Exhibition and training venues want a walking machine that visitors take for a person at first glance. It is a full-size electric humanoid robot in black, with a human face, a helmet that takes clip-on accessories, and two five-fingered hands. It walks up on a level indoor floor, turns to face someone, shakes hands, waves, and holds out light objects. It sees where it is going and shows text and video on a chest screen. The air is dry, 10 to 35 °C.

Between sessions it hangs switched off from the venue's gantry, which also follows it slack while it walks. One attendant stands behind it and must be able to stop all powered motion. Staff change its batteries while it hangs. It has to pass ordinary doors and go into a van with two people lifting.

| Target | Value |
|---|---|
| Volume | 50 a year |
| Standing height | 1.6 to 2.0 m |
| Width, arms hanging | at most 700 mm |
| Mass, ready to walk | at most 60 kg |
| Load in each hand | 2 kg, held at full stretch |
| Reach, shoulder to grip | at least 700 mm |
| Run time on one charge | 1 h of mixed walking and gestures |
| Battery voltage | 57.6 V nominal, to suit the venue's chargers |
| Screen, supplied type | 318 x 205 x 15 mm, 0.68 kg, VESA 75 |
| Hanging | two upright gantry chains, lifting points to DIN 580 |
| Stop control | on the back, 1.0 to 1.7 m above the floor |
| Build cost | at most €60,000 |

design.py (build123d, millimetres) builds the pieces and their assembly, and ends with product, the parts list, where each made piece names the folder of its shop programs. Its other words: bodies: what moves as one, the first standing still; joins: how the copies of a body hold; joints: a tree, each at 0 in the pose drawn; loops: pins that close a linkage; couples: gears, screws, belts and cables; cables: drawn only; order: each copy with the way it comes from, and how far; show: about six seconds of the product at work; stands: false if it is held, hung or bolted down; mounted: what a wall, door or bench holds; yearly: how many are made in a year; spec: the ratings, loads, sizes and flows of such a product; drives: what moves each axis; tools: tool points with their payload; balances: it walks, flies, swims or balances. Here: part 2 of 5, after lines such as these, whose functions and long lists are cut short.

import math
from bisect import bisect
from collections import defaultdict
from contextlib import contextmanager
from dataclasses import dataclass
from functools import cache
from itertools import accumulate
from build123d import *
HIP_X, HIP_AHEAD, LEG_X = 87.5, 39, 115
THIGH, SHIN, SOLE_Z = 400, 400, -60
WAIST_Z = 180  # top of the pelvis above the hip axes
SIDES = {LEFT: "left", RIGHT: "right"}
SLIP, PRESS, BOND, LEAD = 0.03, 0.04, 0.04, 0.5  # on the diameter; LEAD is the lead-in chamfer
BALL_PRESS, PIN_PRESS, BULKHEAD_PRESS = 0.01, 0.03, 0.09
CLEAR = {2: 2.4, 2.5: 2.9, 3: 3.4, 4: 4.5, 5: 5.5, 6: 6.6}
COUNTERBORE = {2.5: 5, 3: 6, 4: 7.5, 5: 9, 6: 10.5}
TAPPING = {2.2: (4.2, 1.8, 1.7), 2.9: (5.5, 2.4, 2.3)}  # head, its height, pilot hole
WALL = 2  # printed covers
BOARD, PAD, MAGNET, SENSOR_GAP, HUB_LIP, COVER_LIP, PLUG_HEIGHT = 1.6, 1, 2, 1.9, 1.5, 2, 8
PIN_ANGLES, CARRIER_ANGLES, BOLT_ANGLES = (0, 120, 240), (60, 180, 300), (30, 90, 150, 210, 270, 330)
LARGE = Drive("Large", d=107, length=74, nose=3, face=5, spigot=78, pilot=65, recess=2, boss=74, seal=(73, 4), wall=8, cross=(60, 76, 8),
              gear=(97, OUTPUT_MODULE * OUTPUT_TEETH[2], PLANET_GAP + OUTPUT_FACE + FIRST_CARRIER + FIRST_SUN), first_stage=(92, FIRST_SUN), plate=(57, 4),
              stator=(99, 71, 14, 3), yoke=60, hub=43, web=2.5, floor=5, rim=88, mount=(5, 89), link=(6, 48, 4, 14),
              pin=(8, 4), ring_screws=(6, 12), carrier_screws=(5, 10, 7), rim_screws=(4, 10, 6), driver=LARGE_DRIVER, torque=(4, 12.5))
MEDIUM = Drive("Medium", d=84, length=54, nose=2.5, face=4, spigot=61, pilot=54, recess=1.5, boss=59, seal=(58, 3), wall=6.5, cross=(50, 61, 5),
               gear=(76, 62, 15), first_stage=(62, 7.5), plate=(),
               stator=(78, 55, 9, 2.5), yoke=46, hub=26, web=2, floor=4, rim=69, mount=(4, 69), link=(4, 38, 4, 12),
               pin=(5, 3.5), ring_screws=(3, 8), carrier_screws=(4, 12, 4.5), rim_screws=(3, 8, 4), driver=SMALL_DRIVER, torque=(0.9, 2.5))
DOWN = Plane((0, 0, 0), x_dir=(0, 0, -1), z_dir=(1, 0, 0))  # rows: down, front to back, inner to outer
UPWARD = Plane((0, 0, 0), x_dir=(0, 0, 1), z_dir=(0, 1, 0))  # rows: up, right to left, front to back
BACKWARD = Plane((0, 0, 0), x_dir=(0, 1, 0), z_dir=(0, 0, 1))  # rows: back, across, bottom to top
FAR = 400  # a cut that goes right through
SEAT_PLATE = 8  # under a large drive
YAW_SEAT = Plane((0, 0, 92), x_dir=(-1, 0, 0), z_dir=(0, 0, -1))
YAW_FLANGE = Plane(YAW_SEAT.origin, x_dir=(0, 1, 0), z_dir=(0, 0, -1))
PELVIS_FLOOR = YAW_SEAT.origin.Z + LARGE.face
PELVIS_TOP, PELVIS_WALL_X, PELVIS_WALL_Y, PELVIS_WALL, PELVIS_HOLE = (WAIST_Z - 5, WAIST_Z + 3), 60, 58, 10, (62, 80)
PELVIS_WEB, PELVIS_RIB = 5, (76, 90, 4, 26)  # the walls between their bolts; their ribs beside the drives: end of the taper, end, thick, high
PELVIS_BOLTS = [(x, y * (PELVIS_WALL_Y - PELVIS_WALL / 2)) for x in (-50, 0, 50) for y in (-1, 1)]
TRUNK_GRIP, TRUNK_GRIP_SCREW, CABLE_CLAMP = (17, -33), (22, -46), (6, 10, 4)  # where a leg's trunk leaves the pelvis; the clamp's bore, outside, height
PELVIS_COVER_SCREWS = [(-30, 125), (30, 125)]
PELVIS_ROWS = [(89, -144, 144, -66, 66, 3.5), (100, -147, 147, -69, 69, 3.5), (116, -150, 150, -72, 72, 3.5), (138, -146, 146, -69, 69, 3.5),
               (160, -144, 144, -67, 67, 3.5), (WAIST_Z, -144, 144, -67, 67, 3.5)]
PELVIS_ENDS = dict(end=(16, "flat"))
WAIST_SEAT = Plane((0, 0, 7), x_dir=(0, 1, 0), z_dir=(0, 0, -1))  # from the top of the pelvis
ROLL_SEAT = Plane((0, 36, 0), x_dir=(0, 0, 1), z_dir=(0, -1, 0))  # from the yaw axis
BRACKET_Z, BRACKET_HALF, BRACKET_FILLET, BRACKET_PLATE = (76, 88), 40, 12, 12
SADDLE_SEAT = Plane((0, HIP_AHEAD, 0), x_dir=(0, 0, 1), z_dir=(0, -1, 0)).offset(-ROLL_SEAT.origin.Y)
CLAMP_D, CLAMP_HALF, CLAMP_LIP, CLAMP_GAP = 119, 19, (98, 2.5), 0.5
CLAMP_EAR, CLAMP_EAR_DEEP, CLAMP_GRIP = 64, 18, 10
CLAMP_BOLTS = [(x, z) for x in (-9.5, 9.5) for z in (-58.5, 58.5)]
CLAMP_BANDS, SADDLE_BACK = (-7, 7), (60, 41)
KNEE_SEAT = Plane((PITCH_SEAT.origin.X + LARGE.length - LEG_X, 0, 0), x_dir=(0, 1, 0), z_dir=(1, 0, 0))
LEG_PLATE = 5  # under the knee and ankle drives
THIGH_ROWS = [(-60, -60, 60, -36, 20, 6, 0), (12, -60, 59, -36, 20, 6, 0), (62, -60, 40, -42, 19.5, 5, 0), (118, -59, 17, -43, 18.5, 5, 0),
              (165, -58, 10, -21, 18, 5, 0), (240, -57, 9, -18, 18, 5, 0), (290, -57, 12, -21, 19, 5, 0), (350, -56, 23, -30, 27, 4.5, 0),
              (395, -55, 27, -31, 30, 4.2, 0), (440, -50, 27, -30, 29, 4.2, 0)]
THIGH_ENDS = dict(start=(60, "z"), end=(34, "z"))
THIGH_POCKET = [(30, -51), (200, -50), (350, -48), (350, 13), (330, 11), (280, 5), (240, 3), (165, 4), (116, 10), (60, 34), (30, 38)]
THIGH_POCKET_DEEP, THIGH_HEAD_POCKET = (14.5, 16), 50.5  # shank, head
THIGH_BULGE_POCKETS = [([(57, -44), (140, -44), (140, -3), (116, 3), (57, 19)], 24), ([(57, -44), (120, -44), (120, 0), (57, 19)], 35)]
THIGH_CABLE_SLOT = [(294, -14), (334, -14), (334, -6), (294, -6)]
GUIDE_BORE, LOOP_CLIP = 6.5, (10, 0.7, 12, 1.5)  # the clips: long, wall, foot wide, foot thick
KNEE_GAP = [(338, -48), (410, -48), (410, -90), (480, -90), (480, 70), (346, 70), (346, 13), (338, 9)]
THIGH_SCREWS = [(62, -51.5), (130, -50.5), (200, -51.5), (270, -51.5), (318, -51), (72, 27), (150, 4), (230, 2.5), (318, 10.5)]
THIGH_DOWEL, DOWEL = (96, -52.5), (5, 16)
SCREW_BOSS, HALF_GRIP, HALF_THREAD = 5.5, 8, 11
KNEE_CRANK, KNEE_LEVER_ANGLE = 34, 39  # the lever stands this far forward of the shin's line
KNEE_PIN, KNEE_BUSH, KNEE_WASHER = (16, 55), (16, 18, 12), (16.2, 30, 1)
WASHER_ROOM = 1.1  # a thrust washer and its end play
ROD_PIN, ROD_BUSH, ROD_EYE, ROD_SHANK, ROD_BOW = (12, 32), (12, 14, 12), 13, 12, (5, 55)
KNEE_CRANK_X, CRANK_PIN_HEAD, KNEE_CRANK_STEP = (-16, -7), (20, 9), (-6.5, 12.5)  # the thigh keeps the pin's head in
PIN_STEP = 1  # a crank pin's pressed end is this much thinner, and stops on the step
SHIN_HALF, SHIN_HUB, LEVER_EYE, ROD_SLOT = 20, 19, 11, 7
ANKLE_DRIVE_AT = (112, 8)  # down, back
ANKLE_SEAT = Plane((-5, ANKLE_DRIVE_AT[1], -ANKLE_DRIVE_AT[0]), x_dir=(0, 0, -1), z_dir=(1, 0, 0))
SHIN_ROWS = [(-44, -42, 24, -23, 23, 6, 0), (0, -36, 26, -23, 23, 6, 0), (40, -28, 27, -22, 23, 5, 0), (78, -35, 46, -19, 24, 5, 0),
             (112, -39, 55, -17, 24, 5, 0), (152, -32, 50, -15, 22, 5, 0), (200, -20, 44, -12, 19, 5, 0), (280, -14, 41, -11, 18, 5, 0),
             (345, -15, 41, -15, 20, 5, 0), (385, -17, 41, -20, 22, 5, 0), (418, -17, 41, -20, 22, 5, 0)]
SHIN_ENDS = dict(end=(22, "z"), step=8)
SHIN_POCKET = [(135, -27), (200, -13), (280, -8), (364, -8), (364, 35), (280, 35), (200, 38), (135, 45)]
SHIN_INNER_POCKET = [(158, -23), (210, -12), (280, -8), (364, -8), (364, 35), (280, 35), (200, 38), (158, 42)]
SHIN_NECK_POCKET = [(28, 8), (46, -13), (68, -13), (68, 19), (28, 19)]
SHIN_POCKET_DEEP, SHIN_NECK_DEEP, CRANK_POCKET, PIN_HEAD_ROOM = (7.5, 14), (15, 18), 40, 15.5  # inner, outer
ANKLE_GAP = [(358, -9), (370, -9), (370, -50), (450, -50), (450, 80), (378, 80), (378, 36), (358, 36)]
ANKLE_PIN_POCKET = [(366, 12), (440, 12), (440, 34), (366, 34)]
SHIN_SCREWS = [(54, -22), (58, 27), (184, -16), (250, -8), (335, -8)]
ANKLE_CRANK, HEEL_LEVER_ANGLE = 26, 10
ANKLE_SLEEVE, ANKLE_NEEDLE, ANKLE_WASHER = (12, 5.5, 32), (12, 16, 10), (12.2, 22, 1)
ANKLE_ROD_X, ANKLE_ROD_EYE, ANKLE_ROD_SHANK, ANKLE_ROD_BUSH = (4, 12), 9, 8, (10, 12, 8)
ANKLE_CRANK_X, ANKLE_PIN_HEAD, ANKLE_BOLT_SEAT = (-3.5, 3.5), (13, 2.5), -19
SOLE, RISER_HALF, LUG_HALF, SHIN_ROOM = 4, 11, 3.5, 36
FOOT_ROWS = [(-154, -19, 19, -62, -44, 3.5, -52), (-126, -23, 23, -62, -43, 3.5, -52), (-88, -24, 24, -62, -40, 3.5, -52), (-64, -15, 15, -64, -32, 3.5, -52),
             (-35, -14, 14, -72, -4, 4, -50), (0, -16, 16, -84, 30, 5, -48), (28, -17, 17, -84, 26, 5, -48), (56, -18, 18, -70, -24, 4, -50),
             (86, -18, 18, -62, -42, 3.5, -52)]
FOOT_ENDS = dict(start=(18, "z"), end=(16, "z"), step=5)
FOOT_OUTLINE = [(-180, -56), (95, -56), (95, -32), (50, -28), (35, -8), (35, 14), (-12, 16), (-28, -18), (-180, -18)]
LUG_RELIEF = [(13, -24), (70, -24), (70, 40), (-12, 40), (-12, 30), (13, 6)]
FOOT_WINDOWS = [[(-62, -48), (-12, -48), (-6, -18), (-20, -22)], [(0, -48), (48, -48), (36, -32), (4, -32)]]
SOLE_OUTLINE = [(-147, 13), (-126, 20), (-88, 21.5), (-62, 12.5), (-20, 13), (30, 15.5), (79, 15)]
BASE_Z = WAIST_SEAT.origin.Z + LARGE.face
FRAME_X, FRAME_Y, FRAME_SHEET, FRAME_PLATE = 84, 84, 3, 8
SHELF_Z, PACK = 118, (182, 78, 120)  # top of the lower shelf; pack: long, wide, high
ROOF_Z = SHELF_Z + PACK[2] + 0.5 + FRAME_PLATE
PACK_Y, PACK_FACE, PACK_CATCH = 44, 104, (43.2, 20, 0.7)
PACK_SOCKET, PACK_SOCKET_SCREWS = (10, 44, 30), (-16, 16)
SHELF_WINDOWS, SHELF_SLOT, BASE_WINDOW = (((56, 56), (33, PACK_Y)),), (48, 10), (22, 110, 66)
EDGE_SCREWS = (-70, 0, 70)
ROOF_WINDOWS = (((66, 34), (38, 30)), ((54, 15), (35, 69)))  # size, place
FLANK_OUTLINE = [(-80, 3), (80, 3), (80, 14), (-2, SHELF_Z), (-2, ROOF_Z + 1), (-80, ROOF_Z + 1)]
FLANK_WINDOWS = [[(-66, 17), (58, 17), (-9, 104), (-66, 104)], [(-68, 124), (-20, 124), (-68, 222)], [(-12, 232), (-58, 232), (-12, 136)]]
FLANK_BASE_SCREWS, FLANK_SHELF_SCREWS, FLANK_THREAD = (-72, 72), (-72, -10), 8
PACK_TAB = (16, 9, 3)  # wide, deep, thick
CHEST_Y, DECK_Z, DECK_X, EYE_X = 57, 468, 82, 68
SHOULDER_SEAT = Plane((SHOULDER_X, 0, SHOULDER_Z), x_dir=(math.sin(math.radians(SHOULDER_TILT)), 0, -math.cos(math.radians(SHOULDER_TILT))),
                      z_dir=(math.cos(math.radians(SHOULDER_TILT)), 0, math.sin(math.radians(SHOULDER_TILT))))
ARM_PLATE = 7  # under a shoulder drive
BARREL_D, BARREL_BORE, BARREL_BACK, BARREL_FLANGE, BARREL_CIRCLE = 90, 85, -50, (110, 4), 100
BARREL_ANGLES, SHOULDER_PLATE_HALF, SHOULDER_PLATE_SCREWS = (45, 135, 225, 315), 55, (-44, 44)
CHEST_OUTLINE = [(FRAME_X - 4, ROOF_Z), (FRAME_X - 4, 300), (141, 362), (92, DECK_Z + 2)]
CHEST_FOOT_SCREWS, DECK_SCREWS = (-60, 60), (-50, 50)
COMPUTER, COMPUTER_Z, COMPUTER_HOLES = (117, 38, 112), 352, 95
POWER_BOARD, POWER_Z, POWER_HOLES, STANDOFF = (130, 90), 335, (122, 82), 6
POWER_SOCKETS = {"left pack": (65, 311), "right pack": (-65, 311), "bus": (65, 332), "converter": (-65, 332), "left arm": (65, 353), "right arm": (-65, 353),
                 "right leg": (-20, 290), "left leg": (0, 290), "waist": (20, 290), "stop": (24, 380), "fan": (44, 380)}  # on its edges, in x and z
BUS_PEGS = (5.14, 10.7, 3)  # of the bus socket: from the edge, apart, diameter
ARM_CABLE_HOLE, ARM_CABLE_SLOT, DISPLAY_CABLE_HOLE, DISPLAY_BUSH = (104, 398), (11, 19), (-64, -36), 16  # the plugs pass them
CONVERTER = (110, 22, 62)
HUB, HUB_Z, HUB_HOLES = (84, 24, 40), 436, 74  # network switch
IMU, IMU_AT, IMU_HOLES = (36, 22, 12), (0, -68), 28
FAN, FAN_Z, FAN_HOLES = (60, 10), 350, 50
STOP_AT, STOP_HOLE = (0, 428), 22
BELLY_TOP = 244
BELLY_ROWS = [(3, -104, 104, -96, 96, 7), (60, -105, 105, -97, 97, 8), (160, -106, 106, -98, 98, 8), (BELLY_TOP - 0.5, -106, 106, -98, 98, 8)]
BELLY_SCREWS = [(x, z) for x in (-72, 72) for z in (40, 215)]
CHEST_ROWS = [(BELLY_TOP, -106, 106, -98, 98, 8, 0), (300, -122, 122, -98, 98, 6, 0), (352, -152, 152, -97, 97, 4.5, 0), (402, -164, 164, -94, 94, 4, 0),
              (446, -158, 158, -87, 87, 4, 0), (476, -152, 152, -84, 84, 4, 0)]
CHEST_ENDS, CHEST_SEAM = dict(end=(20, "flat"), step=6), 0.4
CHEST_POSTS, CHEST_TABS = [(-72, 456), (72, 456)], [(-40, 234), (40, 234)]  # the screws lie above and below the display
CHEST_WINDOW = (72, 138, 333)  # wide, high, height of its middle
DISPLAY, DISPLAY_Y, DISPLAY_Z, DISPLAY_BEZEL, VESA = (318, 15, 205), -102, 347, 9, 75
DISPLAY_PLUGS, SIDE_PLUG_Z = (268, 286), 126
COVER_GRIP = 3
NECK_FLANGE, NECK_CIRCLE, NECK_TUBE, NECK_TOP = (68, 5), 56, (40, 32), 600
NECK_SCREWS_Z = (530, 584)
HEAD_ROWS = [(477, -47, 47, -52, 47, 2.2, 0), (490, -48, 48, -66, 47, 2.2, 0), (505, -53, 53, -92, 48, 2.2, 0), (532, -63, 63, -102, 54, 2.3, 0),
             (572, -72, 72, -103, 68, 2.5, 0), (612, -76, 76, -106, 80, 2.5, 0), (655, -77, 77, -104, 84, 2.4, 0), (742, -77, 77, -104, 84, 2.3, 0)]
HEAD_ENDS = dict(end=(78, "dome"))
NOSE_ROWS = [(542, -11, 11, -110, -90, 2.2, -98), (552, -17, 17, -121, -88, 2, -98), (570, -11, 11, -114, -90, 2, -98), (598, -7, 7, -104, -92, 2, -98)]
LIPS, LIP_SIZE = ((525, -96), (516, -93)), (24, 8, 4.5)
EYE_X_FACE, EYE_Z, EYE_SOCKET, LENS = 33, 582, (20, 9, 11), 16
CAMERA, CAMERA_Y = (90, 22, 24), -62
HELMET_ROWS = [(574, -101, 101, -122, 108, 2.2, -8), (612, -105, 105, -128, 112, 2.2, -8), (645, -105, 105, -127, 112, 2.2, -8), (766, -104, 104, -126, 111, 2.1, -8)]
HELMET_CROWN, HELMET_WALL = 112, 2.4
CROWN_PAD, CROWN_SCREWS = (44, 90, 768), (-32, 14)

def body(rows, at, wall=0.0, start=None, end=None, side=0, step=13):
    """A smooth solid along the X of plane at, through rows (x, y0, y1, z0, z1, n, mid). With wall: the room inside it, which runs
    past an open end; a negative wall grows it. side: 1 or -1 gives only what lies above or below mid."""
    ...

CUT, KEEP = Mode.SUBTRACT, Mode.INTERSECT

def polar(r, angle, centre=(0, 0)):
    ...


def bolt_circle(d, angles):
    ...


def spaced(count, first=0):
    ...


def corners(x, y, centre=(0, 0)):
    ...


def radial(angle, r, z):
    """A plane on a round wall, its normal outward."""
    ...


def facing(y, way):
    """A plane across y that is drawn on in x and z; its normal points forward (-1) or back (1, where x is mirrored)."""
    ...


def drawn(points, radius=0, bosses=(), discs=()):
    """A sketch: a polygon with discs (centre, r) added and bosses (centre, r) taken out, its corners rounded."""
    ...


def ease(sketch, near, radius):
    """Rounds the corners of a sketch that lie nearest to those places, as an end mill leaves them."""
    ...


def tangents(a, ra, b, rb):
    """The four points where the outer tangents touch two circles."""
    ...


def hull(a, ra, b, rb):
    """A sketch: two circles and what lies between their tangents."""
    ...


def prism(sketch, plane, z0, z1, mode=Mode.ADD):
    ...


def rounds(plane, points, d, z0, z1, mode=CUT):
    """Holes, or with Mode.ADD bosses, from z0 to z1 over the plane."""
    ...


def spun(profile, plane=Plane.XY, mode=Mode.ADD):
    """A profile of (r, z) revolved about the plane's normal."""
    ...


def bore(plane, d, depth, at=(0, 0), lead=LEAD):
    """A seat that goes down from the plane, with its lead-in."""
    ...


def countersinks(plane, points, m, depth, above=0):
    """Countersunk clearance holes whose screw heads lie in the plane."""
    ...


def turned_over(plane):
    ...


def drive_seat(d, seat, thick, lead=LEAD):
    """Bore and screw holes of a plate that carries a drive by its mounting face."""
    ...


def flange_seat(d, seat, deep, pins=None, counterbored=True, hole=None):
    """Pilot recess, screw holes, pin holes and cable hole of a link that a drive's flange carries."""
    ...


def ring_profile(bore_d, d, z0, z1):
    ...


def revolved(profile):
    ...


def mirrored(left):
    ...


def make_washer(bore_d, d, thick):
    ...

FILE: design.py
def make_output_encoder_ring(b):
    return revolved(ring_profile(b.tube[0] + PRESS + BOND, b.output_magnet, 0, -MAGNET))


# ================================================================ pelvis and hips
ORIGIN = [(0, 0)]
SIDE_VIEW = Plane.YZ  # drawn on in y and z; its normal is +x


def moved(plane, x=0, y=0, z=0):
    return Plane(plane.origin + Vector(x, y, z), plane.x_dir, plane.z_dir)


def make_pelvis_frame():
    floor, top, end = PELVIS_FLOOR - SEAT_PLATE, PELVIS_TOP[0], LARGE.d / 2
    rib_root, rib_end, rib, rib_high = PELVIS_RIB
    rib_outline = [(PELVIS_WALL_X - 4, 0), (PELVIS_WALL_X - 4, PELVIS_WALL), (PELVIS_WALL_X - 1.5, PELVIS_WALL), (rib_root, rib), (rib_end, rib), (rib_end, 0)]
    with BuildPart() as frame:
        prism(drawn(corners(2 * (HIP_X + end), 2 * PELVIS_WALL_Y), end), Plane.XY, floor, PELVIS_FLOOR)
        for y in (-1, 1):
            prism(drawn(corners(2 * PELVIS_WALL_X, PELVIS_WALL, (0, y * (PELVIS_WALL_Y - PELVIS_WALL / 2))), 3), Plane.XY, PELVIS_FLOOR, top)
            for x in (-25, 25):
                prism(drawn(corners(44, 30, (x, y * (PELVIS_WALL_Y - PELVIS_WEB - 15))), 12), Plane.XY, PELVIS_FLOOR, top, CUT)
            for x in (-1, 1):
                with BuildSketch(mode=Mode.PRIVATE) as outline:
                    add(drawn([(x * along, y * (PELVIS_WALL_Y - deep)) for along, deep in rib_outline]))
                    ease(outline, [(x * rib_root, y * (PELVIS_WALL_Y - rib))], 12)
                prism(outline.sketch, Plane.XY, PELVIS_FLOOR, PELVIS_FLOOR + rib_high)
            rounds(facing(y * PELVIS_WALL_Y, y), PELVIS_COVER_SCREWS, 4, 0, -PELVIS_WALL)
        for x in (-HIP_X, HIP_X):
            drive_seat(LARGE, moved(YAW_SEAT, x), SEAT_PLATE)
        prism(drawn(corners(*PELVIS_HOLE), 16), Plane.XY, floor, PELVIS_FLOOR, CUT)
        rounds(Plane.XY, PELVIS_BOLTS, 5, top, top - 14)
        rounds(Plane.XY, [(side * TRUNK_GRIP_SCREW[0], TRUNK_GRIP_SCREW[1]) for side in SIDES], 3, floor, PELVIS_FLOOR)
    return frame.part


def make_cable_clamp():
    """Its screw is at the origin, and its eye lies along x."""
    (inside, outside, high), eye = CABLE_CLAMP, (math.dist(TRUNK_GRIP, TRUNK_GRIP_SCREW), 0)
    with BuildPart() as clamp:
        prism(hull((0, 0), 4, eye, outside / 2), Plane.XY, 0, high)
        rounds(Plane.XY, ORIGIN, CLEAR[3], 0, high)
        rounds(Plane.XY, [eye], inside, 0, high)
    return clamp.part


def make_pelvis_top():
    seat, (under, over) = moved(WAIST_SEAT, z=WAIST_Z), PELVIS_TOP
    with BuildPart() as top:
        prism(drawn(corners(2 * PELVIS_WALL_X, 2 * PELVIS_WALL_Y), 5), Plane.XY, under, over)
        rounds(Plane.XY, ORIGIN, LARGE.boss, over, seat.origin.Z + LARGE.recess, Mode.ADD)
        flange_seat(LARGE, seat, seat.origin.Z - under, hole=26)
        countersinks(Plane.XY.offset(over), PELVIS_BOLTS, 5, over - under)
    return top.part


def shell(rows, ends, side, plane, screws, m, grip=COVER_GRIP):
    """Half a printed cover, with sunk screw bosses that stand on the plane."""
    add(body(rows, UPWARD, side=side, **ends))
    posts = rounds(plane, screws, 3 * m + 1, 0, 80, Mode.PRIVATE)
    add(body(rows, UPWARD, WALL, side=side, **ends) - posts, mode=CUT)
    rounds(plane, screws, CLEAR[m], 0, grip)
    rounds(plane, screws, 2 * m + 0.6, grip, 80)


def make_pelvis_cover():
    with BuildPart() as cover:
        shell(PELVIS_ROWS, PELVIS_ENDS, -1, facing(-PELVIS_WALL_Y, -1), PELVIS_COVER_SCREWS, 4)
        prism(drawn(corners(2 * PELVIS_WALL_X + 1, 2 * PELVIS_WALL_Y + 1), 5), Plane.XY, PELVIS_TOP[0] - 0.5, WAIST_Z + 1, CUT)
    return cover.part


def make_hip_bracket():
    """Hangs on the hip yaw flange and carries the roll drive behind the hip."""
    back = ROLL_SEAT.origin.Y + LARGE.face
    front, (under, top), r = back - BRACKET_PLATE, BRACKET_Z, LARGE.d / 2
    with BuildPart() as bracket:
        with BuildSketch(SIDE_VIEW) as angle:
            Polygon((-BRACKET_HALF, under), (front, under), (front, -r), (back, -r), (back, top), (-BRACKET_HALF, top), align=None)
            fillet(angle.vertices().sort_by_distance((front, under, 0))[0], BRACKET_FILLET)
        extrude(amount=r, both=True)
        prism(drawn(corners(2 * BRACKET_HALF, top + 30, (0, top / 2 + 15)), 9, discs=[((0, 0), r)]), facing(0, -1), -FAR, FAR, KEEP)
        prism(drawn(corners(2 * BRACKET_HALF + 10, BRACKET_HALF + 10, (0, -BRACKET_HALF / 2 - 5)), 0, bosses=[((0, 0), BRACKET_HALF)]), Plane.XY, under, top, CUT)
        rounds(Plane.XY, ORIGIN, LARGE.boss, top, YAW_SEAT.origin.Z + LARGE.recess, Mode.ADD)
        flange_seat(LARGE, YAW_FLANGE, 32, pins=LARGE.pin[1] + 2, hole=20)
        drive_seat(LARGE, ROLL_SEAT, BRACKET_PLATE)
    return bracket.part


def clamp_half(way):
    """Half of the ring that grips the hip pitch drive, with a lip for the drive to stop on."""
    lip_d, lip = CLAMP_LIP
    (back, high), ear = SADDLE_BACK, CLAMP_EAR_DEEP
    half = [(-ear, CLAMP_EAR), (ear, CLAMP_EAR), *([(ear, high), (back, high)] if way > 0 else [])]
    prism(drawn(half + [(y, -z) for y, z in half[::-1]], 3.5, discs=[((0, 0), CLAMP_D / 2)]), SIDE_VIEW, -CLAMP_HALF, CLAMP_HALF + lip)
    prism(drawn(corners(FAR, FAR, (way * (CLAMP_GAP - FAR / 2), 0))), SIDE_VIEW, -FAR, FAR, CUT)


def clamp_bore():
    rounds(SIDE_VIEW, ORIGIN, LARGE.d, -LARGE.d, CLAMP_HALF)
    rounds(SIDE_VIEW, ORIGIN, CLAMP_LIP[0], CLAMP_HALF, CLAMP_HALF + CLAMP_LIP[1])
    rounds(SIDE_VIEW, ORIGIN, LARGE.d + 3, CLAMP_HALF + CLAMP_LIP[1], LARGE.d)


def make_hip_saddle():
    """Bolted to the hip roll flange; the pitch drive lies in it."""
    pad = SADDLE_SEAT.origin.Y - SADDLE_BACK[0]
    with BuildPart() as saddle:
        clamp_half(1)
        rounds(SADDLE_SEAT, ORIGIN, LARGE.boss, -LARGE.recess, pad, Mode.ADD)
        clamp_bore()
        flange_seat(LARGE, SADDLE_SEAT, 36, pins=LARGE.pin[1] + 2, hole=26)
        rounds(facing(CLAMP_GAP, -1), CLAMP_BOLTS, 5, 0, -13)
    return saddle.part


def make_hip_cap():
    with BuildPart() as cap:
        clamp_half(-1)
        clamp_bore()
        rounds(facing(0, -1), CLAMP_BOLTS, CLEAR[5], 0, CLAMP_GRIP)
        rounds(facing(0, -1), CLAMP_BOLTS, COUNTERBORE[5], CLAMP_GRIP, CLAMP_D)
        for x in CLAMP_BANDS:  # two shallow flutes down the front
            prism(drawn(corners(5, 60, (x, 0)), 2.4), facing(0, -1), CLAMP_D / 2 - 2, CLAMP_D, CUT)
    return cap.part


# ================================================================ thigh; outlines are drawn in (down, back) on DOWN
def half_screws(points, side):
    """Screws go through the inner half into the outer one."""
    if side < 0:
        rounds(DOWN, points, CLEAR[4], 0, -HALF_GRIP)
        rounds(DOWN, points, COUNTERBORE[4], -HALF_GRIP, -60)
    else:
        rounds(DOWN, points, 4, 0, HALF_THREAD)


def split_face(side, deep=0):
    """A plane in a leg half, looking at the other half, that is drawn on like DOWN but for the sign of "back" in the outer half."""
    return DOWN.offset(-deep) if side < 0 else turned_over(DOWN.offset(deep))


def thigh_half(side):
    bosses = [(p, SCREW_BOSS) for p in THIGH_SCREWS + [THIGH_DOWEL]]
    gap = SHIN_HALF + WASHER_ROOM
    add(body(THIGH_ROWS, DOWN, side=side, **THIGH_ENDS))
    prism(drawn(THIGH_POCKET, 4, bosses), DOWN, 0, side * THIGH_POCKET_DEEP[0], CUT)
    rounds(DOWN, ORIGIN, 2 * THIGH_HEAD_POCKET, 0, KNEE_SEAT.origin.X if side < 0 else THIGH_POCKET_DEEP[1])
    prism(drawn(KNEE_GAP, 4), DOWN, 0, side * gap, CUT)
    bore(split_face(side, gap), KNEE_PIN[0], KNEE_PIN[1] / 2 - gap + 0.2 * (side > 0), (THIGH, 0))
    rounds(DOWN, [THIGH_DOWEL], DOWEL[0], 0, side * (DOWEL[1] / 2 + 1))
    half_screws(THIGH_SCREWS, side)


@cache
def make_left_thigh_inner():
    with BuildPart() as half:
        thigh_half(-1)
        for outline, deep in THIGH_BULGE_POCKETS:
            prism(drawn(outline, 6), DOWN, 0, -deep, CUT)
        prism(drawn(THIGH_CABLE_SLOT, 3.5), DOWN, 0, -40, CUT)
        rounds(KNEE_SEAT, ORIGIN, LARGE.d + 1, -LARGE.face, -40)
        drive_seat(LARGE, KNEE_SEAT, LEG_PLATE)
    return half.part


@cache
def make_left_thigh_outer():
    with BuildPart() as half:
        thigh_half(1)
    return half.part


def make_right_thigh_inner():
    return mirrored(make_left_thigh_inner())


def make_right_thigh_outer():
    return mirrored(make_left_thigh_outer())


def make_loop_clip(bore_d):
    """A half saddle that is bonded on z = 0 by its foot, which lies along x. The cable runs along y."""
    (long, wall, foot, foot_thick), r = LOOP_CLIP, bore_d / 2
    with BuildPart() as clip:
        prism(hull((0, 0), r + wall, (0, r), r + wall), Plane.XZ, -long / 2, long / 2)
        prism(drawn(corners(foot, long, (r + foot / 2, 0))), Plane.XY, 0, foot_thick)
        prism(hull((0, 0), r, (0, r), r), Plane.XZ, -long / 2, long / 2, CUT)
        split(bisect_by=Plane.XY)
    return clip.part


def crank(d, radius, eye, arm, pin):
    """A crank on a drive's flange, in the drive's frame; its pin lies opposite the first of the flange's pins."""
    at = (-radius, 0)
    prism(hull((0, 0), d.boss / 2, at, eye), Plane.XY, *arm)
    rounds(Plane.XY, ORIGIN, d.boss, -d.recess, arm[0], Mode.ADD)
    flange_seat(d, Plane.XY, arm[1], hole=d.driver.tube[0] if d is LARGE else None)
    rounds(Plane.XY, [at], pin - PIN_STEP, -d.recess, arm[1])


def make_knee_crank():
    with BuildPart() as piece:
        crank(LARGE, KNEE_CRANK, ROD_EYE, [x - KNEE_SEAT.origin.X for x in KNEE_CRANK_X], KNEE_BUSH[0])
        step, collar = KNEE_CRANK_STEP
        prism(drawn(corners(100, 100, (step + 50, 0)), 0, discs=[((0, 0), collar)]), Plane.XY, LARGE.link[2], 20, CUT)
    return piece.part


def make_ankle_crank():
    with BuildPart() as piece:
        crank(MEDIUM, ANKLE_CRANK, ANKLE_ROD_EYE, [x - ANKLE_SEAT.origin.X for x in ANKLE_CRANK_X], ANKLE_ROD_BUSH[0])
    return piece.part


def make_knee_rod():
    """Along x from the crank pin to the shin's pin, bowed to pass the knee pin."""
    half, (bow, before), width = ROD_SHANK / 2, ROD_BOW, ROD_BUSH[2]
    spine = [(0, 0), (THIGH - before, -bow), (THIGH - 22, -bow), (THIGH, -1)]
    with BuildPart() as rod:
        prism(drawn([(x, y - half) for x, y in spine] + [(x, y + half) for x, y in spine[::-1]], 8, discs=[((0, 0), ROD_EYE), ((THIGH, 0), ROD_EYE)]),
              Plane.XY, -width / 2, width / 2)
        for x, bush in ((0, KNEE_BUSH), (THIGH, ROD_BUSH)):
            bore(Plane.XY.offset(width / 2), bush[1], width, (x, 0))
    return rod.part


ANKLE_ROD = math.dist(ANKLE_DRIVE_AT, (SHIN, 0))


def make_ankle_rod():
    width = ANKLE_ROD_BUSH[2]
    with BuildPart() as rod:
        prism(drawn(corners(ANKLE_ROD, ANKLE_ROD_SHANK, (ANKLE_ROD / 2, 0)), 8, discs=[((0, 0), ANKLE_ROD_EYE), ((ANKLE_ROD, 0), ANKLE_ROD_EYE)]),
              Plane.XY, -width / 2, width / 2)
        for x in (0, ANKLE_ROD):
            bore(Plane.XY.offset(width / 2), ANKLE_ROD_BUSH[1], width, (x, 0))
    return rod.part


def headed_pin_profile(d, head, running, pressed):
    """Head on z = 0; the rod runs on the upper part of the shank, and the lower part is pressed into a crank or the heel."""
    r, seat, tip = (d - 0.01) / 2, (d - PIN_STEP + PIN_PRESS) / 2, -running - pressed
    return [(0, head[1]), (head[0] / 2, head[1], LEAD), (head[0] / 2, 0), (r, 0), (r, -running), (seat, -running), (seat, tip, LEAD), (0, tip)]


KNEE_PIN_PROFILE = headed_pin_profile(KNEE_BUSH[0], CRANK_PIN_HEAD, KNEE_BUSH[2] + 1.5, KNEE_CRANK_X[1] - KNEE_CRANK_X[0])
ANKLE_PIN_PROFILE = headed_pin_profile(ANKLE_ROD_BUSH[0], ANKLE_PIN_HEAD, ANKLE_ROD_BUSH[2] + 1, ANKLE_CRANK_X[1] - ANKLE_CRANK_X[0])
SLEEVE_PROFILE = [(ANKLE_SLEEVE[1] / 2, 0), ((ANKLE_SLEEVE[0] - 0.01) / 2, 0, LEAD), ((ANKLE_SLEEVE[0] - 0.01) / 2, ANKLE_SLEEVE[2], LEAD),
                  (ANKLE_SLEEVE[1] / 2, ANKLE_SLEEVE[2])]


def make_knee_crank_pin():
    return revolved(KNEE_PIN_PROFILE)


def make_ankle_rod_pin():
    return revolved(ANKLE_PIN_PROFILE)


def make_ankle_sleeve():
    return revolved(SLEEVE_PROFILE)


# ================================================================ shin and foot
KNEE_LEVER = polar(KNEE_CRANK, 180 + KNEE_LEVER_ANGLE)  # down, back
HEEL_LEVER = polar(ANKLE_CRANK, HEEL_LEVER_ANGLE)  # back, up


def shin_half(side):
    cheek = RISER_HALF + WASHER_ROOM
    head = tangents((0, 0), SHIN_HUB, KNEE_LEVER, LEVER_EYE)
    add(body(SHIN_ROWS, DOWN, side=side, **SHIN_ENDS))
    with BuildSketch() as round_the_head:  # the knee's hub and lever are cut to shape
        Polygon((-60, -60), (44, -60), (44, -30), (14, -20), head[3], (0, 0), (0, SHIN_HUB), (44, 32), (44, 60), (-60, 60), align=None)
        add(hull((0, 0), SHIN_HUB, KNEE_LEVER, LEVER_EYE), mode=CUT)
        ease(round_the_head, [head[3]], 6)
    prism(round_the_head.sketch, DOWN, 0, side * 40, CUT)
    prism(drawn(corners(160, 160, (0, 0))), DOWN, side * SHIN_HALF, side * 40, CUT)
    prism(drawn([(-60, -60), (42, -60), (42, -8), (24, 10), (24, 60), (-60, 60)], 6), DOWN, 0, side * ROD_SLOT, CUT)
    bore(split_face(side, ROD_SLOT), KNEE_BUSH[1], SHIN_HALF - ROD_SLOT)
    bore(split_face(side, ROD_SLOT), ROD_PIN[0], ROD_PIN[1] / 2 - ROD_SLOT + 0.2 * (side > 0), (KNEE_LEVER[0], -side * KNEE_LEVER[1]))
    prism(drawn(SHIN_NECK_POCKET, 4), DOWN, 0, side * SHIN_NECK_DEEP[side > 0], CUT)
    prism(drawn(SHIN_POCKET if side > 0 else SHIN_INNER_POCKET, 4, [(p, SCREW_BOSS) for p in SHIN_SCREWS]), DOWN, 0, side * SHIN_POCKET_DEEP[side > 0], CUT)
    prism(drawn(ANKLE_GAP, 4), DOWN, 0, side * cheek, CUT)
    bore(split_face(side, cheek), ANKLE_SLEEVE[0], ANKLE_SLEEVE[2] / 2 - cheek, (SHIN, 0))
    half_screws(SHIN_SCREWS, side)


@cache
def make_left_shin_inner():
    with BuildPart() as half:
        shin_half(-1)
        rounds(ANKLE_SEAT, ORIGIN, 2 * CRANK_POCKET, LEG_PLATE - MEDIUM.face, 20)
        rounds(ANKLE_SEAT, ORIGIN, MEDIUM.d + 1, -MEDIUM.face, -40)
        drive_seat(MEDIUM, ANKLE_SEAT, LEG_PLATE)
        rounds(DOWN, [(SHIN, 0)], CLEAR[5], 0, -40)
        rounds(DOWN, [(SHIN, 0)], COUNTERBORE[5], ANKLE_BOLT_SEAT, -40)
    return half.part


@cache
def make_left_shin_outer():
    with BuildPart() as half:
        shin_half(1)
        rounds(DOWN, [ANKLE_DRIVE_AT], 2 * CRANK_POCKET, 0, SHIN_NECK_DEEP[1])
        prism(drawn(ANKLE_PIN_POCKET, 5), DOWN, 0, PIN_HEAD_ROOM, CUT)
        rounds(DOWN, [(SHIN, 0)], 5, 0, 40)
    return half.part


def make_right_shin_inner():
    return mirrored(make_left_shin_inner())


def make_right_shin_outer():
    return mirrored(make_left_shin_outer())


def make_foot():
    with BuildPart() as foot:
        add(body(FOOT_ROWS, BACKWARD, **FOOT_ENDS))
        prism(drawn(FOOT_OUTLINE, 9), SIDE_VIEW, -40, 40, KEEP)
        for way in (-1, 1):
            prism(drawn(corners(80, 66, (30, 3)), 0, discs=[((0, 0), SHIN_ROOM)]), SIDE_VIEW, way * RISER_HALF, way * 40, CUT)
            prism(drawn(LUG_RELIEF, 5), SIDE_VIEW, way * LUG_HALF, way * 40, CUT)
        for window in FOOT_WINDOWS:
            prism(drawn(window, 3.5), SIDE_VIEW, -40, 40, CUT)
        bore(SIDE_VIEW.offset(RISER_HALF), ANKLE_NEEDLE[1], 2 * RISER_HALF)
        rounds(SIDE_VIEW, [HEEL_LEVER], ANKLE_ROD_BUSH[0] - PIN_STEP, -LUG_HALF, LUG_HALF)
    return foot.part


def sole_outline():
    return drawn([(x, y) for y, x in SOLE_OUTLINE] + [(-x, y) for y, x in SOLE_OUTLINE[::-1]], 9)


def make_sole():
    with BuildPart() as sole:
        prism(sole_outline(), Plane.XY, 0, SOLE)
    return sole.part


# ================================================================ torso frame
def edge_holes(y, points, depth=12):
    """M4 holes in the front and back edges of a plate that lies between two sheets."""
    for way in (-1, 1):
        rounds(facing(way * y, way), [(-way * x, z) for x, z in points], 4, 0, -depth)


def flank(way):
    """A side of the frame. The two are alike, turned about the waist's axis."""
    return Plane((way * FRAME_X, 0, 0), x_dir=(0, way, 0), z_dir=(way, 0, 0))


BASE_FLANK = [(y, BASE_Z - SEAT_PLATE / 2) for y in FLANK_BASE_SCREWS]
ROOF_FLANK = [(y, -FRAME_PLATE / 2) for y in FLANK_SHELF_SCREWS]
SHELF_FLANK = ROOF_FLANK + [(PACK_Y, -FRAME_PLATE / 2)]
FLANK_SCREWS = BASE_FLANK + [(y, top + z) for y, z in ROOF_FLANK for top in (SHELF_Z, ROOF_Z)]


def flank_holes(points):
    for way in (-1, 1):
        rounds(flank(way), points, 4, 0, -FLANK_THREAD)


def make_side_plate():
    """Drawn flat, in the robot's y and z."""
    with BuildPart() as plate:
        prism(drawn(FLANK_OUTLINE, 4), Plane.XY, 0, FRAME_SHEET)
        for window in FLANK_WINDOWS:
            prism(drawn(window, 4), Plane.XY, 0, FRAME_SHEET, CUT)
        rounds(Plane.XY, FLANK_SCREWS, CLEAR[4], 0, FRAME_SHEET)
    return plate.part


def make_torso_base():
    wide, long, apart = BASE_WINDOW
    with BuildPart() as base:
        prism(drawn(corners(2 * FRAME_X, 2 * FRAME_Y), 4), Plane.XY, BASE_Z - SEAT_PLATE, BASE_Z)
        drive_seat(LARGE, WAIST_SEAT, SEAT_PLATE)
        for x in (-apart, apart):
            prism(drawn(corners(wide, long, (x, 0)), 7), Plane.XY, 0, BASE_Z, CUT)
        edge_holes(FRAME_Y, [(x, BASE_Z - SEAT_PLATE / 2) for x in EDGE_SCREWS])
        flank_holes(BASE_FLANK)
        rounds(Plane.XY, [(IMU_AT[0] + x, IMU_AT[1]) for x in (-IMU_HOLES / 2, IMU_HOLES / 2)], 3, 0, BASE_Z)
    return base.part


def shelf(windows, side_holes):
    """A plate under or over the packs, top face at z = 0. The leg trunks pass through its slot."""
    prism(drawn(corners(2 * FRAME_X, 2 * FRAME_Y), 4), Plane.XY, -FRAME_PLATE, 0)
    for size, (x, y) in windows:
        for centre in corners(2 * x, 2 * y):
            prism(drawn(corners(*size, centre), 7), Plane.XY, -FRAME_PLATE, 0, CUT)
    flank_holes(side_holes)
    prism(drawn(corners(*SHELF_SLOT), 3.5), Plane.XY, -FRAME_PLATE, 0, CUT)
    edge_holes(FRAME_Y, [(x, -FRAME_PLATE / 2) for x in EDGE_SCREWS])


def socket_screws(way):
    return [(way * (PACK_FACE - PACK[0] - PACK_SOCKET[0] / 2 + 5), way * PACK_Y + y) for y in PACK_SOCKET_SCREWS]

def make_pack_shelf():
    with BuildPart() as plate:
        shelf(SHELF_WINDOWS, SHELF_FLANK)
        prism(drawn(corners(52, 9, (FRAME_X - 30, 0)), 3.5), Plane.XY, 0, 6)  # rails between the packs
        prism(drawn(corners(52, 9, (30 - FRAME_X, 0)), 3.5), Plane.XY, 0, 6)
        rounds(Plane.XY, socket_screws(1) + socket_screws(-1), 3, 0, -FRAME_PLATE)
    return plate.part


def make_pack_roof():
    with BuildPart() as plate:
        shelf(ROOF_WINDOWS, ROOF_FLANK)
        for y in (-1, 1):  # ribs that the chest plates are screwed to
            prism(drawn(corners(2 * FRAME_X - 12, 7, (0, y * (CHEST_Y - 3.5))), 2), Plane.XY, 0, 12)
            rounds(facing(y * CHEST_Y, y), [(x, 6) for x in CHEST_FOOT_SCREWS + (0,)], 4, 0, -7)
    return plate.part


BELLY_PLATE_SCREWS = [(x, z) for x in EDGE_SCREWS for z in (BASE_Z - SEAT_PLATE / 2, SHELF_Z - FRAME_PLATE / 2, ROOF_Z - FRAME_PLATE / 2)]


def make_belly_plate():
    """Drawn flat, in the robot's x and z."""
    low, high = BASE_Z - SEAT_PLATE - 1, ROOF_Z + 1
    with BuildPart() as plate:
        prism(drawn(corners(2 * FRAME_X - 4, high - low, (0, (low + high) / 2)), 4), Plane.XY, 0, FRAME_SHEET)
        for z0, z1 in ((BASE_Z + 10, SHELF_Z - 18), (SHELF_Z + 10, ROOF_Z - 18)):
            middle = (z0 + z1) / 2
            for way in (-1, 1):  # windows that leave a cross brace
                prism(drawn([(way * 62, z0 + 9), (way * 12, middle), (way * 62, z1 - 9)], 4), Plane.XY, 0, FRAME_SHEET, CUT)
                prism(drawn([(-52, middle + way * (z1 - middle)), (0, middle + way * 9), (52, middle + way * (z1 - middle))], 4), Plane.XY, 0, FRAME_SHEET, CUT)
        rounds(Plane.XY, BELLY_PLATE_SCREWS, CLEAR[4], 0, FRAME_SHEET)
        rounds(Plane.XY, BELLY_SCREWS + CHEST_TABS, 3, 0, FRAME_SHEET)
    return plate.part


SHOULDER_PLATE_SEAT = SHOULDER_SEAT.offset(BARREL_BACK)


def chest_plate_screws():
    edge = [SHOULDER_PLATE_SEAT.from_local_coords((u, 0, -FRAME_PLATE / 2)) for u in SHOULDER_PLATE_SCREWS]
    return ([(x, ROOF_Z + 6) for x in CHEST_FOOT_SCREWS + (0,)] + [(x, DECK_Z - FRAME_PLATE / 2) for x in DECK_SCREWS]
            + [(way * p.X, p.Z) for p in edge for way in (-1, 1)])


COMPUTER_SCREWS = corners(COMPUTER_HOLES, COMPUTER_HOLES, (0, COMPUTER_Z))
POWER_SCREWS = corners(*POWER_HOLES, (0, POWER_Z))
HUB_SCREWS = [(x, HUB_Z) for x in (-HUB_HOLES / 2, HUB_HOLES / 2)]


def make_chest_plate():
    """Drawn flat, in the robot's x and z. Front and back are alike."""
    with BuildPart() as plate:
        prism(drawn(CHEST_OUTLINE + [(-x, z) for x, z in CHEST_OUTLINE[::-1]], 4), Plane.XY, 0, FRAME_SHEET)
        prism(drawn(corners(*CHEST_WINDOW[:2], (0, CHEST_WINDOW[2])), 10), Plane.XY, 0, FRAME_SHEET, CUT)
        for way in (-1, 1):
            prism(drawn([(way * 72, 318), (way * 122, 366), (way * 100, 416), (way * 72, 416)], 6), Plane.XY, 0, FRAME_SHEET, CUT)
        rounds(Plane.XY, chest_plate_screws(), CLEAR[4], 0, FRAME_SHEET)
        rounds(Plane.XY, COMPUTER_SCREWS + HUB_SCREWS, CLEAR[3], 0, FRAME_SHEET)
        rounds(Plane.XY, POWER_SCREWS + CHEST_POSTS, 3, 0, FRAME_SHEET)
    return plate.part


def make_shoulder_plate():
    with BuildPart() as plate:
        prism(drawn(corners(2 * SHOULDER_PLATE_HALF, 2 * CHEST_Y), 3), Plane.XY, -FRAME_PLATE, 0)
        bore(Plane.XY, BARREL_D, FRAME_PLATE)
        rounds(Plane.XY, bolt_circle(BARREL_CIRCLE, BARREL_ANGLES), 4, 0, -FRAME_PLATE)
        edge_holes(CHEST_Y, [(u, -FRAME_PLATE / 2) for u in SHOULDER_PLATE_SCREWS])
    return plate.part


def barrel_profile():
    front, outside, spigot = ARM_PLATE - MEDIUM.face, BARREL_D / 2, (BARREL_D - SLIP) / 2
    flange, thick = BARREL_FLANGE[0] / 2, BARREL_FLANGE[1]
    return [(MEDIUM.spigot / 2, front), (outside, front, 1.5), (outside, BARREL_BACK + thick), (flange, BARREL_BACK + thick, LEAD), (flange, BARREL_BACK),
            (spigot, BARREL_BACK), (spigot, BARREL_BACK - 3, LEAD), (BARREL_BORE / 2, BARREL_BACK - 3, LEAD), (BARREL_BORE / 2, -MEDIUM.face),
            (MEDIUM.spigot / 2, -MEDIUM.face, LEAD)]


def make_shoulder_barrel():
    """Holds the shoulder pitch drive out from the frame."""
    with BuildPart() as barrel:
        spun(barrel_profile())
        countersinks(Plane.XY.offset(ARM_PLATE - MEDIUM.face), bolt_circle(MEDIUM.mount[1], BOLT_ANGLES), MEDIUM.mount[0], ARM_PLATE)
        rounds(Plane.XY, bolt_circle(BARREL_CIRCLE, BARREL_ANGLES), CLEAR[4], BARREL_BACK, BARREL_BACK + BARREL_FLANGE[1])
    return barrel.part


NECK_SCREWS = bolt_circle(NECK_CIRCLE, BARREL_ANGLES)


def make_deck():
    with BuildPart() as deck:
        prism(drawn(corners(2 * DECK_X, 2 * CHEST_Y), 3), Plane.XY, -FRAME_PLATE, 0)
        for x in (-EYE_X, EYE_X):
            rounds(Plane.XY, [(x, 0)], 22, 0, 8, Mode.ADD)
            rounds(Plane.XY, [(x, 0)], 8, -FRAME_PLATE, 8)
            for y in (-32, 32):
                prism(drawn(corners(38, 26, (math.copysign(54, x), y)), 7), Plane.XY, -FRAME_PLATE, 0, CUT)
        bore(Plane.XY, NECK_TUBE[0], FRAME_PLATE)
        rounds(Plane.XY, NECK_SCREWS, 5, 0, -FRAME_PLATE)
        edge_holes(CHEST_Y, [(x, -FRAME_PLATE / 2) for x in DECK_SCREWS], 10)
    return deck.part


def make_lifting_eye():
    """DIN 580 M8."""
    with BuildPart() as eye:
        spun([(0, -13), (4, -13), (4, 0), (10, 0), (10, 3), (7, 6), (0, 6)])
        with Locations(Plane.XZ.location * Pos(0, 18)):
            Torus(14, 3.9)
    return eye.part


# ================================================================ what the torso holds
def make_battery_pack():
    """Outer face at x = 0, underside at z = 0. Its catch drops into a window of the shelf, and a screw through its tab holds it while the robot walks."""
    long, wide, high = PACK
    at, catch_wide, barb = PACK_CATCH
    with BuildPart() as pack:
        prism(drawn(corners(wide, high, (0, high / 2)), 6), SIDE_VIEW, 0, -long)
        prism(drawn(corners(46, 20, (0, high - 28)), 8), SIDE_VIEW, 0, -14, CUT)  # finger grip
        prism(drawn(corners(26, 14, (0, 22)), 3), SIDE_VIEW, 0, -1.5, CUT)  # release button
        for z in range(44, 72, 7):
            prism(drawn(corners(50, 3, (0, z)), 1.2), SIDE_VIEW, 0, -1.5, CUT)
        prism(drawn(corners(PACK_SOCKET[1] + 1, PACK_SOCKET[2] + 2, (0, PACK_SOCKET[2] / 2 - 0.5))), SIDE_VIEW, 5.2 - long, -long, CUT)
        tab_wide, tab_deep, tab = PACK_TAB
        edge = FRAME_X - PACK_FACE
        prism(drawn(corners(tab_wide, tab_deep, (0, -tab_deep / 2))), SIDE_VIEW, edge, edge + tab)
        rounds(SIDE_VIEW, [(0, -FRAME_PLATE / 2)], CLEAR[4], edge, edge + tab)
        prism(drawn([(-at, 0), (-at, -barb), (-at - 1, -barb), (-at - 6, 0)]), Plane.XZ, -catch_wide / 2, catch_wide / 2)
    return pack.part


def make_pack_socket():
    thick, wide, high = PACK_SOCKET
    with BuildPart() as socket:
        prism(drawn(corners(thick, wide), 2), Plane.XY, 0, 4)
        prism(drawn(corners(thick, 22), 2), Plane.XY, 4, high)
        rounds(Plane.XY, [(0, y) for y in PACK_SOCKET_SCREWS], CLEAR[3], 0, 4)
    return socket.part


def make_computer():
    wide, thick, high = COMPUTER
    with BuildPart() as computer:
        prism(drawn(corners(wide, high), 8), Plane.XY, 0, thick)
        rounds(Plane.XY, corners(COMPUTER_HOLES, COMPUTER_HOLES), 3, 0, 8)
        for x in (-36, -12, 12, 36):  # sockets in its lower side
            prism(drawn(corners(15, 16, (x, high / 2))), Plane.XY, 12, 24, CUT)
    return computer.part


def make_network_hub():
    wide, thick, high = HUB
    with BuildPart() as hub:
        prism(drawn(corners(wide, high), 3), Plane.XY, 0, thick)
        rounds(Plane.XY, [(x, 0) for x, _ in HUB_SCREWS], 3, 0, 8)
    return hub.part


def make_converter():
    wide, thick, high = CONVERTER
    with BuildPart() as converter:
        prism(drawn(corners(*POWER_BOARD), 4), Plane.XY, 0, 2)
        prism(drawn(corners(wide, high), 3), Plane.XY, 2, thick)
        for x in range(-48, 49, 12):
            prism(drawn(corners(7, high, (x, 0))), Plane.XY, thick - 6, thick, CUT)
        rounds(Plane.XY, corners(*POWER_HOLES), CLEAR[3], 0, 2)
    return converter.part


def make_power_board():
    with BuildPart() as board:
        prism(drawn(corners(*POWER_BOARD)), Plane.XY, 0, BOARD)
        rounds(Plane.XY, corners(*POWER_HOLES), 3.2, 0, BOARD)
        inset, apart, d = BUS_PEGS
        rounds(Plane.XY, [(inset - POWER_BOARD[0] / 2, POWER_SOCKETS["bus"][1] - POWER_Z + way * apart / 2) for way in (-1, 1)], d, 0, BOARD)
    return board.part


def make_spacer():
    return make_washer(3.2, 6, STANDOFF)


def make_inertial_unit():
    wide, deep, high = IMU
    with BuildPart() as unit:
        prism(drawn(corners(wide, deep), 3), Plane.XY, 0, 3)
        prism(drawn(corners(20, deep), 2), Plane.XY, 3, high)
        rounds(Plane.XY, [(-IMU_HOLES / 2, 0), (IMU_HOLES / 2, 0)], CLEAR[3], 0, 3)
    return unit.part


def make_fan():
    size, thick = FAN
    with BuildPart() as fan:
        prism(drawn(corners(size, size), 4), Plane.XY, 0, thick)
        rounds(Plane.XY, ORIGIN, size - 3, 0, thick)
        rounds(Plane.XY, ORIGIN, 26, 0, thick - 1, Mode.ADD)
        for angle in spaced(7):
            prism(drawn([polar(12, angle - 14), polar(size / 2 - 1, angle + 8), polar(size / 2 - 1, angle + 28), polar(12, angle + 14)]), Plane.XY, 3, 5)
        rounds(Plane.XY, corners(FAN_HOLES, FAN_HOLES), CLEAR[3], 0, thick)
    return fan.part


def make_stop_button():
    """22 mm mushroom button, its collar on z = 0."""
    return revolved([(0, -22), (STOP_HOLE / 2 - 0.15, -22), (STOP_HOLE / 2 - 0.15, 0), (14, 0), (14, 5), (8, 5), (8, 11), (17, 11), (17, 18, 3), (0, 20)])


def make_stop_nut():
    return make_washer(STOP_HOLE - 0.3, 29, 4)


def make_display():
    """Back on z = 0, with a VESA 75 pattern; sockets in the edge at the robot's right."""
    wide, thick, high = DISPLAY
    with BuildPart() as display:
        prism(drawn(corners(wide, high), 6), Plane.XY, 0, thick)
        chamfer(display.edges().group_by(Axis.Z)[0], 4)
        fillet(display.edges().group_by(Axis.Z)[-1], 1.5)
        prism(drawn(corners(wide - 2 * DISPLAY_BEZEL, high - 3 * DISPLAY_BEZEL, (0, DISPLAY_BEZEL / 2))), Plane.XY, thick, thick - 1, CUT)
        rounds(Plane.XY, corners(VESA, VESA), 4, 0, 9)
        for z in DISPLAY_PLUGS:
            prism(drawn(corners(12, 9, (-wide / 2, z - DISPLAY_Z))), Plane.XY, 7, 10, CUT)
    return display.part


def make_lead_plug():
    """Its tongue points to -z."""
    with BuildPart() as plug:
        prism(drawn(corners(13, 7), 2.5), Plane.XY, 0, 20)
        prism(drawn(corners(9, 3)), Plane.XY, 0, -6)
    return plug.part


def make_panel_socket():
    with BuildPart() as socket:
        prism(drawn(corners(24, 14), 3), Plane.XY, 0, 8)
        prism(drawn(corners(18, 10), 2), Plane.XY, 0, -8)
        prism(drawn(corners(9, 3)), Plane.XY, 8, 2, CUT)
    return socket.part


# ================================================================ torso covers
SIDE_PLUG = Plane((-BELLY_ROWS[2][2] - 1, -24, SIDE_PLUG_Z - 26), x_dir=(0, 0, 1), z_dir=(-1, 0, 0))


def belly_cover():
    shell(BELLY_ROWS, {}, -1, facing(-FRAME_Y - FRAME_SHEET, -1), BELLY_SCREWS, 3)
    prism(drawn(corners(PACK[1] + 2, PACK[2] + 3, (-PACK_Y, SHELF_Z + PACK[2] / 2)), 3), SIDE_VIEW, -FRAME_X + 4, -FAR, CUT)
    prism(drawn(corners(PACK_TAB[0] + 2, 2 * PACK_TAB[1] + 2, (-PACK_Y, SHELF_Z)), 2), SIDE_VIEW, -FRAME_X, -FAR, CUT)
    for z in range(44, 92, 8):  # air inlets
        prism(drawn(corners(40, 3.5, (-42, z)), 1.5), SIDE_VIEW, 95, FAR, CUT)


def make_front_belly_cover():
    with BuildPart() as cover:
        belly_cover()
        prism(drawn(corners(28, 18), 4), SIDE_PLUG, 0, -4)
        prism(drawn(corners(18, 10), 2), SIDE_PLUG, 0, -8, CUT)
    return cover.part


def make_rear_belly_cover():
    with BuildPart() as cover:
        belly_cover()
    return cover.part


def chest_cover():
    """Drawn as the front half; the rear one is turned about the waist's axis."""
    shell(CHEST_ROWS, CHEST_ENDS, -1, facing(-CHEST_Y - FRAME_SHEET, -1), CHEST_POSTS, 3)
    prism(drawn(corners(FAR, FAR, (0, BELLY_TOP + 100))), facing(-CHEST_SEAM / 2, -1), 0, -10, CUT)
    on_plate = facing(-FRAME_Y - FRAME_SHEET, -1)
    for x, z in CHEST_TABS:  # they reach down behind the belly cover
        prism(drawn([(x - 8, z - 6), (x + 8, z - 6), (x + 8, BELLY_TOP + 12), (x - 8, BELLY_TOP + 12)], 3), on_plate, 0, COVER_GRIP)
        prism(drawn(corners(16, 10, (x, BELLY_TOP + 7)), 3), on_plate, 0, 9.8)
    rounds(on_plate, CHEST_TABS, CLEAR[3], 0, COVER_GRIP)
    for way in (-1, 1):
        rounds(handed(way, SHOULDER_SEAT), ORIGIN, BARREL_D + 1, BARREL_BACK, 40)
        rounds(Plane.XY, [(way * EYE_X, 0)], 24, DECK_Z - 4, FAR + DECK_Z)
    rounds(Plane.XY, ORIGIN, NECK_FLANGE[0] + 2, DECK_Z - 4, FAR + DECK_Z)


def handed(side, plane):
    """A plane of the left side, on either side."""
    flip = lambda v: (side * v.X, v.Y, v.Z)
    return Plane(flip(plane.origin), flip(plane.x_dir), flip(plane.z_dir))


def make_front_chest_cover():
    pad, holes = facing(DISPLAY_Y, -1), corners(VESA, VESA, (0, DISPLAY_Z))
    with BuildPart() as cover:
        chest_cover()
        rounds(pad, holes, 22, 0, -10, Mode.ADD)
        rounds(pad, holes, CLEAR[4], 0, -10)
        rounds(Plane.XY, [DISPLAY_CABLE_HOLE], DISPLAY_BUSH, DECK_Z, DECK_Z + 20)
    return cover.part


FAN_SEAT, STOP_SEAT, STOP_PANEL = -90, -94, 8


def make_rear_chest_cover():
    holes = corners(FAN_HOLES, FAN_HOLES, (0, FAN_Z))
    with BuildPart() as cover:
        chest_cover()
        rounds(facing(FAN_SEAT, -1), holes, 8, 0, 6, Mode.ADD)
        rounds(facing(FAN_SEAT, -1), holes, TAPPING[2.9][2], 0, 12)
        for z in range(-21, 22, 7):  # air outlet
            prism(drawn(corners(2 * math.sqrt(28 ** 2 - z * z) - 2, 4, (0, FAN_Z + z)), 1.5), facing(FAN_SEAT, -1), 0, 20, CUT)
        for way in (-1, 1):
            prism(drawn(corners(*ARM_CABLE_SLOT, (way * ARM_CABLE_HOLE[0], ARM_CABLE_HOLE[1])), 3), facing(0, -1), CHEST_Y, FAR, CUT)
        rounds(facing(STOP_SEAT, -1), [STOP_AT], 40, 0, -STOP_PANEL, Mode.ADD)
        rounds(facing(STOP_SEAT, -1), [STOP_AT], STOP_HOLE + 0.3, 5, -20)
        rounds(facing(STOP_SEAT, -1), [STOP_AT], 31, -STOP_PANEL, -20)
    return cover.part


# ================================================================ head
def neck_profile():
    (flange, thick), (outside, inside), top = NECK_FLANGE, NECK_TUBE, NECK_TOP - DECK_Z
    return [(inside / 2, -4), ((outside - SLIP) / 2, -4, LEAD), ((outside - SLIP) / 2, 0), (flange / 2, 0), (flange / 2, thick, LEAD), (outside / 2, thick),
            (outside / 2, top, LEAD), (inside / 2, top)]


def make_neck():
    with BuildPart() as neck:
        spun(neck_profile())
        rounds(Plane.XY, NECK_SCREWS, CLEAR[5], 0, NECK_FLANGE[1])
        for z in NECK_SCREWS_Z:
            rounds(radial(90, 0, z - DECK_Z), ORIGIN, 4, NECK_TUBE[1] / 2 - 1, NECK_TUBE[0] / 2)
    return neck.part


HEAD_SCREWS = [(x, z) for x, z in ((-44, 528), (44, 528), (-62, 655), (62, 655))]
SKULL_GRIP = 5


def head_posts(way):
    """Posts for the screws that join face and skull, each with a rib to the wall."""
    with BuildPart(mode=Mode.PRIVATE) as posts:
        rounds(facing(0, way), HEAD_SCREWS, 11, 0, 120, Mode.ADD)
        for x, z in HEAD_SCREWS:
            prism(drawn(corners(30, 3, (x + math.copysign(15, x), z))), facing(0, way), 0, 30)
    return posts.part


def crown_post(y):
    return rounds(Plane.XY, [(0, y)], 12, 722, 760, Mode.PRIVATE)


def oval(centre, radii, mode):
    add(Sphere(1, mode=Mode.PRIVATE).rotate(Axis.Y, 90).transform_geometry(
        Matrix([[radii[0], 0, 0, centre[0]], [0, radii[1], 0, centre[1]], [0, 0, radii[2], centre[2]], [0, 0, 0, 1]])), mode=mode)


CAMERA_SCREWS = [(x, EYE_Z) for x in (-52, 52)]
CROWN_SEAT = 746


def make_face():
    eyes = [(x, EYE_Z) for x in (-EYE_X_FACE, EYE_X_FACE)]
    with BuildPart() as face:
        add(body(HEAD_ROWS, UPWARD, side=-1, **HEAD_ENDS))
        add(body(NOSE_ROWS, UPWARD, start=(6, "dome")))
        for z, y in LIPS:
            oval((0, y, z), LIP_SIZE, Mode.ADD)
        posts = [head_posts(-1), rounds(facing(CAMERA_Y - 3, -1), CAMERA_SCREWS, 9, 0, 60, Mode.PRIVATE), crown_post(CROWN_SCREWS[0]),
                 rounds(facing(CAMERA_Y - CAMERA[1], -1), eyes, 44, 0.5, 40, Mode.PRIVATE)]
        add(body(HEAD_ROWS, UPWARD, WALL, side=-1, **HEAD_ENDS) - posts, mode=CUT)
        for x, z in eyes:
            oval((x, -101, z), EYE_SOCKET, CUT)
        rounds(facing(CAMERA_Y, -1), eyes, LENS + 1, 0, 60)
        rounds(facing(CAMERA_Y - 3, -1), CAMERA_SCREWS, TAPPING[2.9][2], 0, 10)
        rounds(facing(0, -1), HEAD_SCREWS, TAPPING[2.9][2], 0, 13)
        crown_boss(CROWN_SCREWS[0])
    return face.part


def crown_boss(y):
    rounds(Plane.XY, [(0, y)], 10, 730, CROWN_SEAT, Mode.ADD)
    rounds(Plane.XY, [(0, y)], TAPPING[2.9][2], CROWN_SEAT - 14, CROWN_SEAT)


def make_skull():
    neck = [(0, z) for z in NECK_SCREWS_Z]
    with BuildPart() as skull:
        add(body(HEAD_ROWS, UPWARD, side=1, **HEAD_ENDS))
        posts = [head_posts(1), rounds(facing(14, 1), neck, 18, 0, 100, Mode.PRIVATE), crown_post(CROWN_SCREWS[1])]
        add(body(HEAD_ROWS, UPWARD, WALL, side=1, **HEAD_ENDS) - posts, mode=CUT)
        rounds(Plane.XY, ORIGIN, NECK_TUBE[0], 500, NECK_TOP)
        rounds(facing(0, 1), neck, CLEAR[4], 0, 100)
        rounds(facing(0, 1), neck, 8.6, NECK_TUBE[0] / 2 + 6, 100)
        rounds(facing(0, 1), HEAD_SCREWS, CLEAR[3], 0, SKULL_GRIP)
        rounds(facing(0, 1), HEAD_SCREWS, 6.6, SKULL_GRIP, 120)
        crown_boss(CROWN_SCREWS[1])
    return skull.part


def make_camera():
    """Stereo camera; its back is on z = 0 and its lenses look along +z."""
    wide, deep, high = CAMERA
    with BuildPart() as camera:
        prism(drawn(corners(wide, high), 10), Plane.XY, 0, deep)
        prism(drawn(corners(wide + 24, 10), 4), Plane.XY, 0, 3)
        rounds(Plane.XY, [(x, 0) for x, _ in CAMERA_SCREWS], CLEAR[3], 0, 3)
        for x in (-EYE_X_FACE, EYE_X_FACE):
            spun([(0, deep), (LENS / 2, deep), (LENS / 2, deep + 10, 1), (5, deep + 10), (5, deep + 9), (0, deep + 10)], moved(Plane.XY, x))
    return camera.part


@cache
def helmet_body(wall=0.0):
    """The helmet's dome, or what lies that far inside it; a negative wall lies outside."""
    return body(HELMET_ROWS, UPWARD, wall, end=(HELMET_CROWN, "dome"))
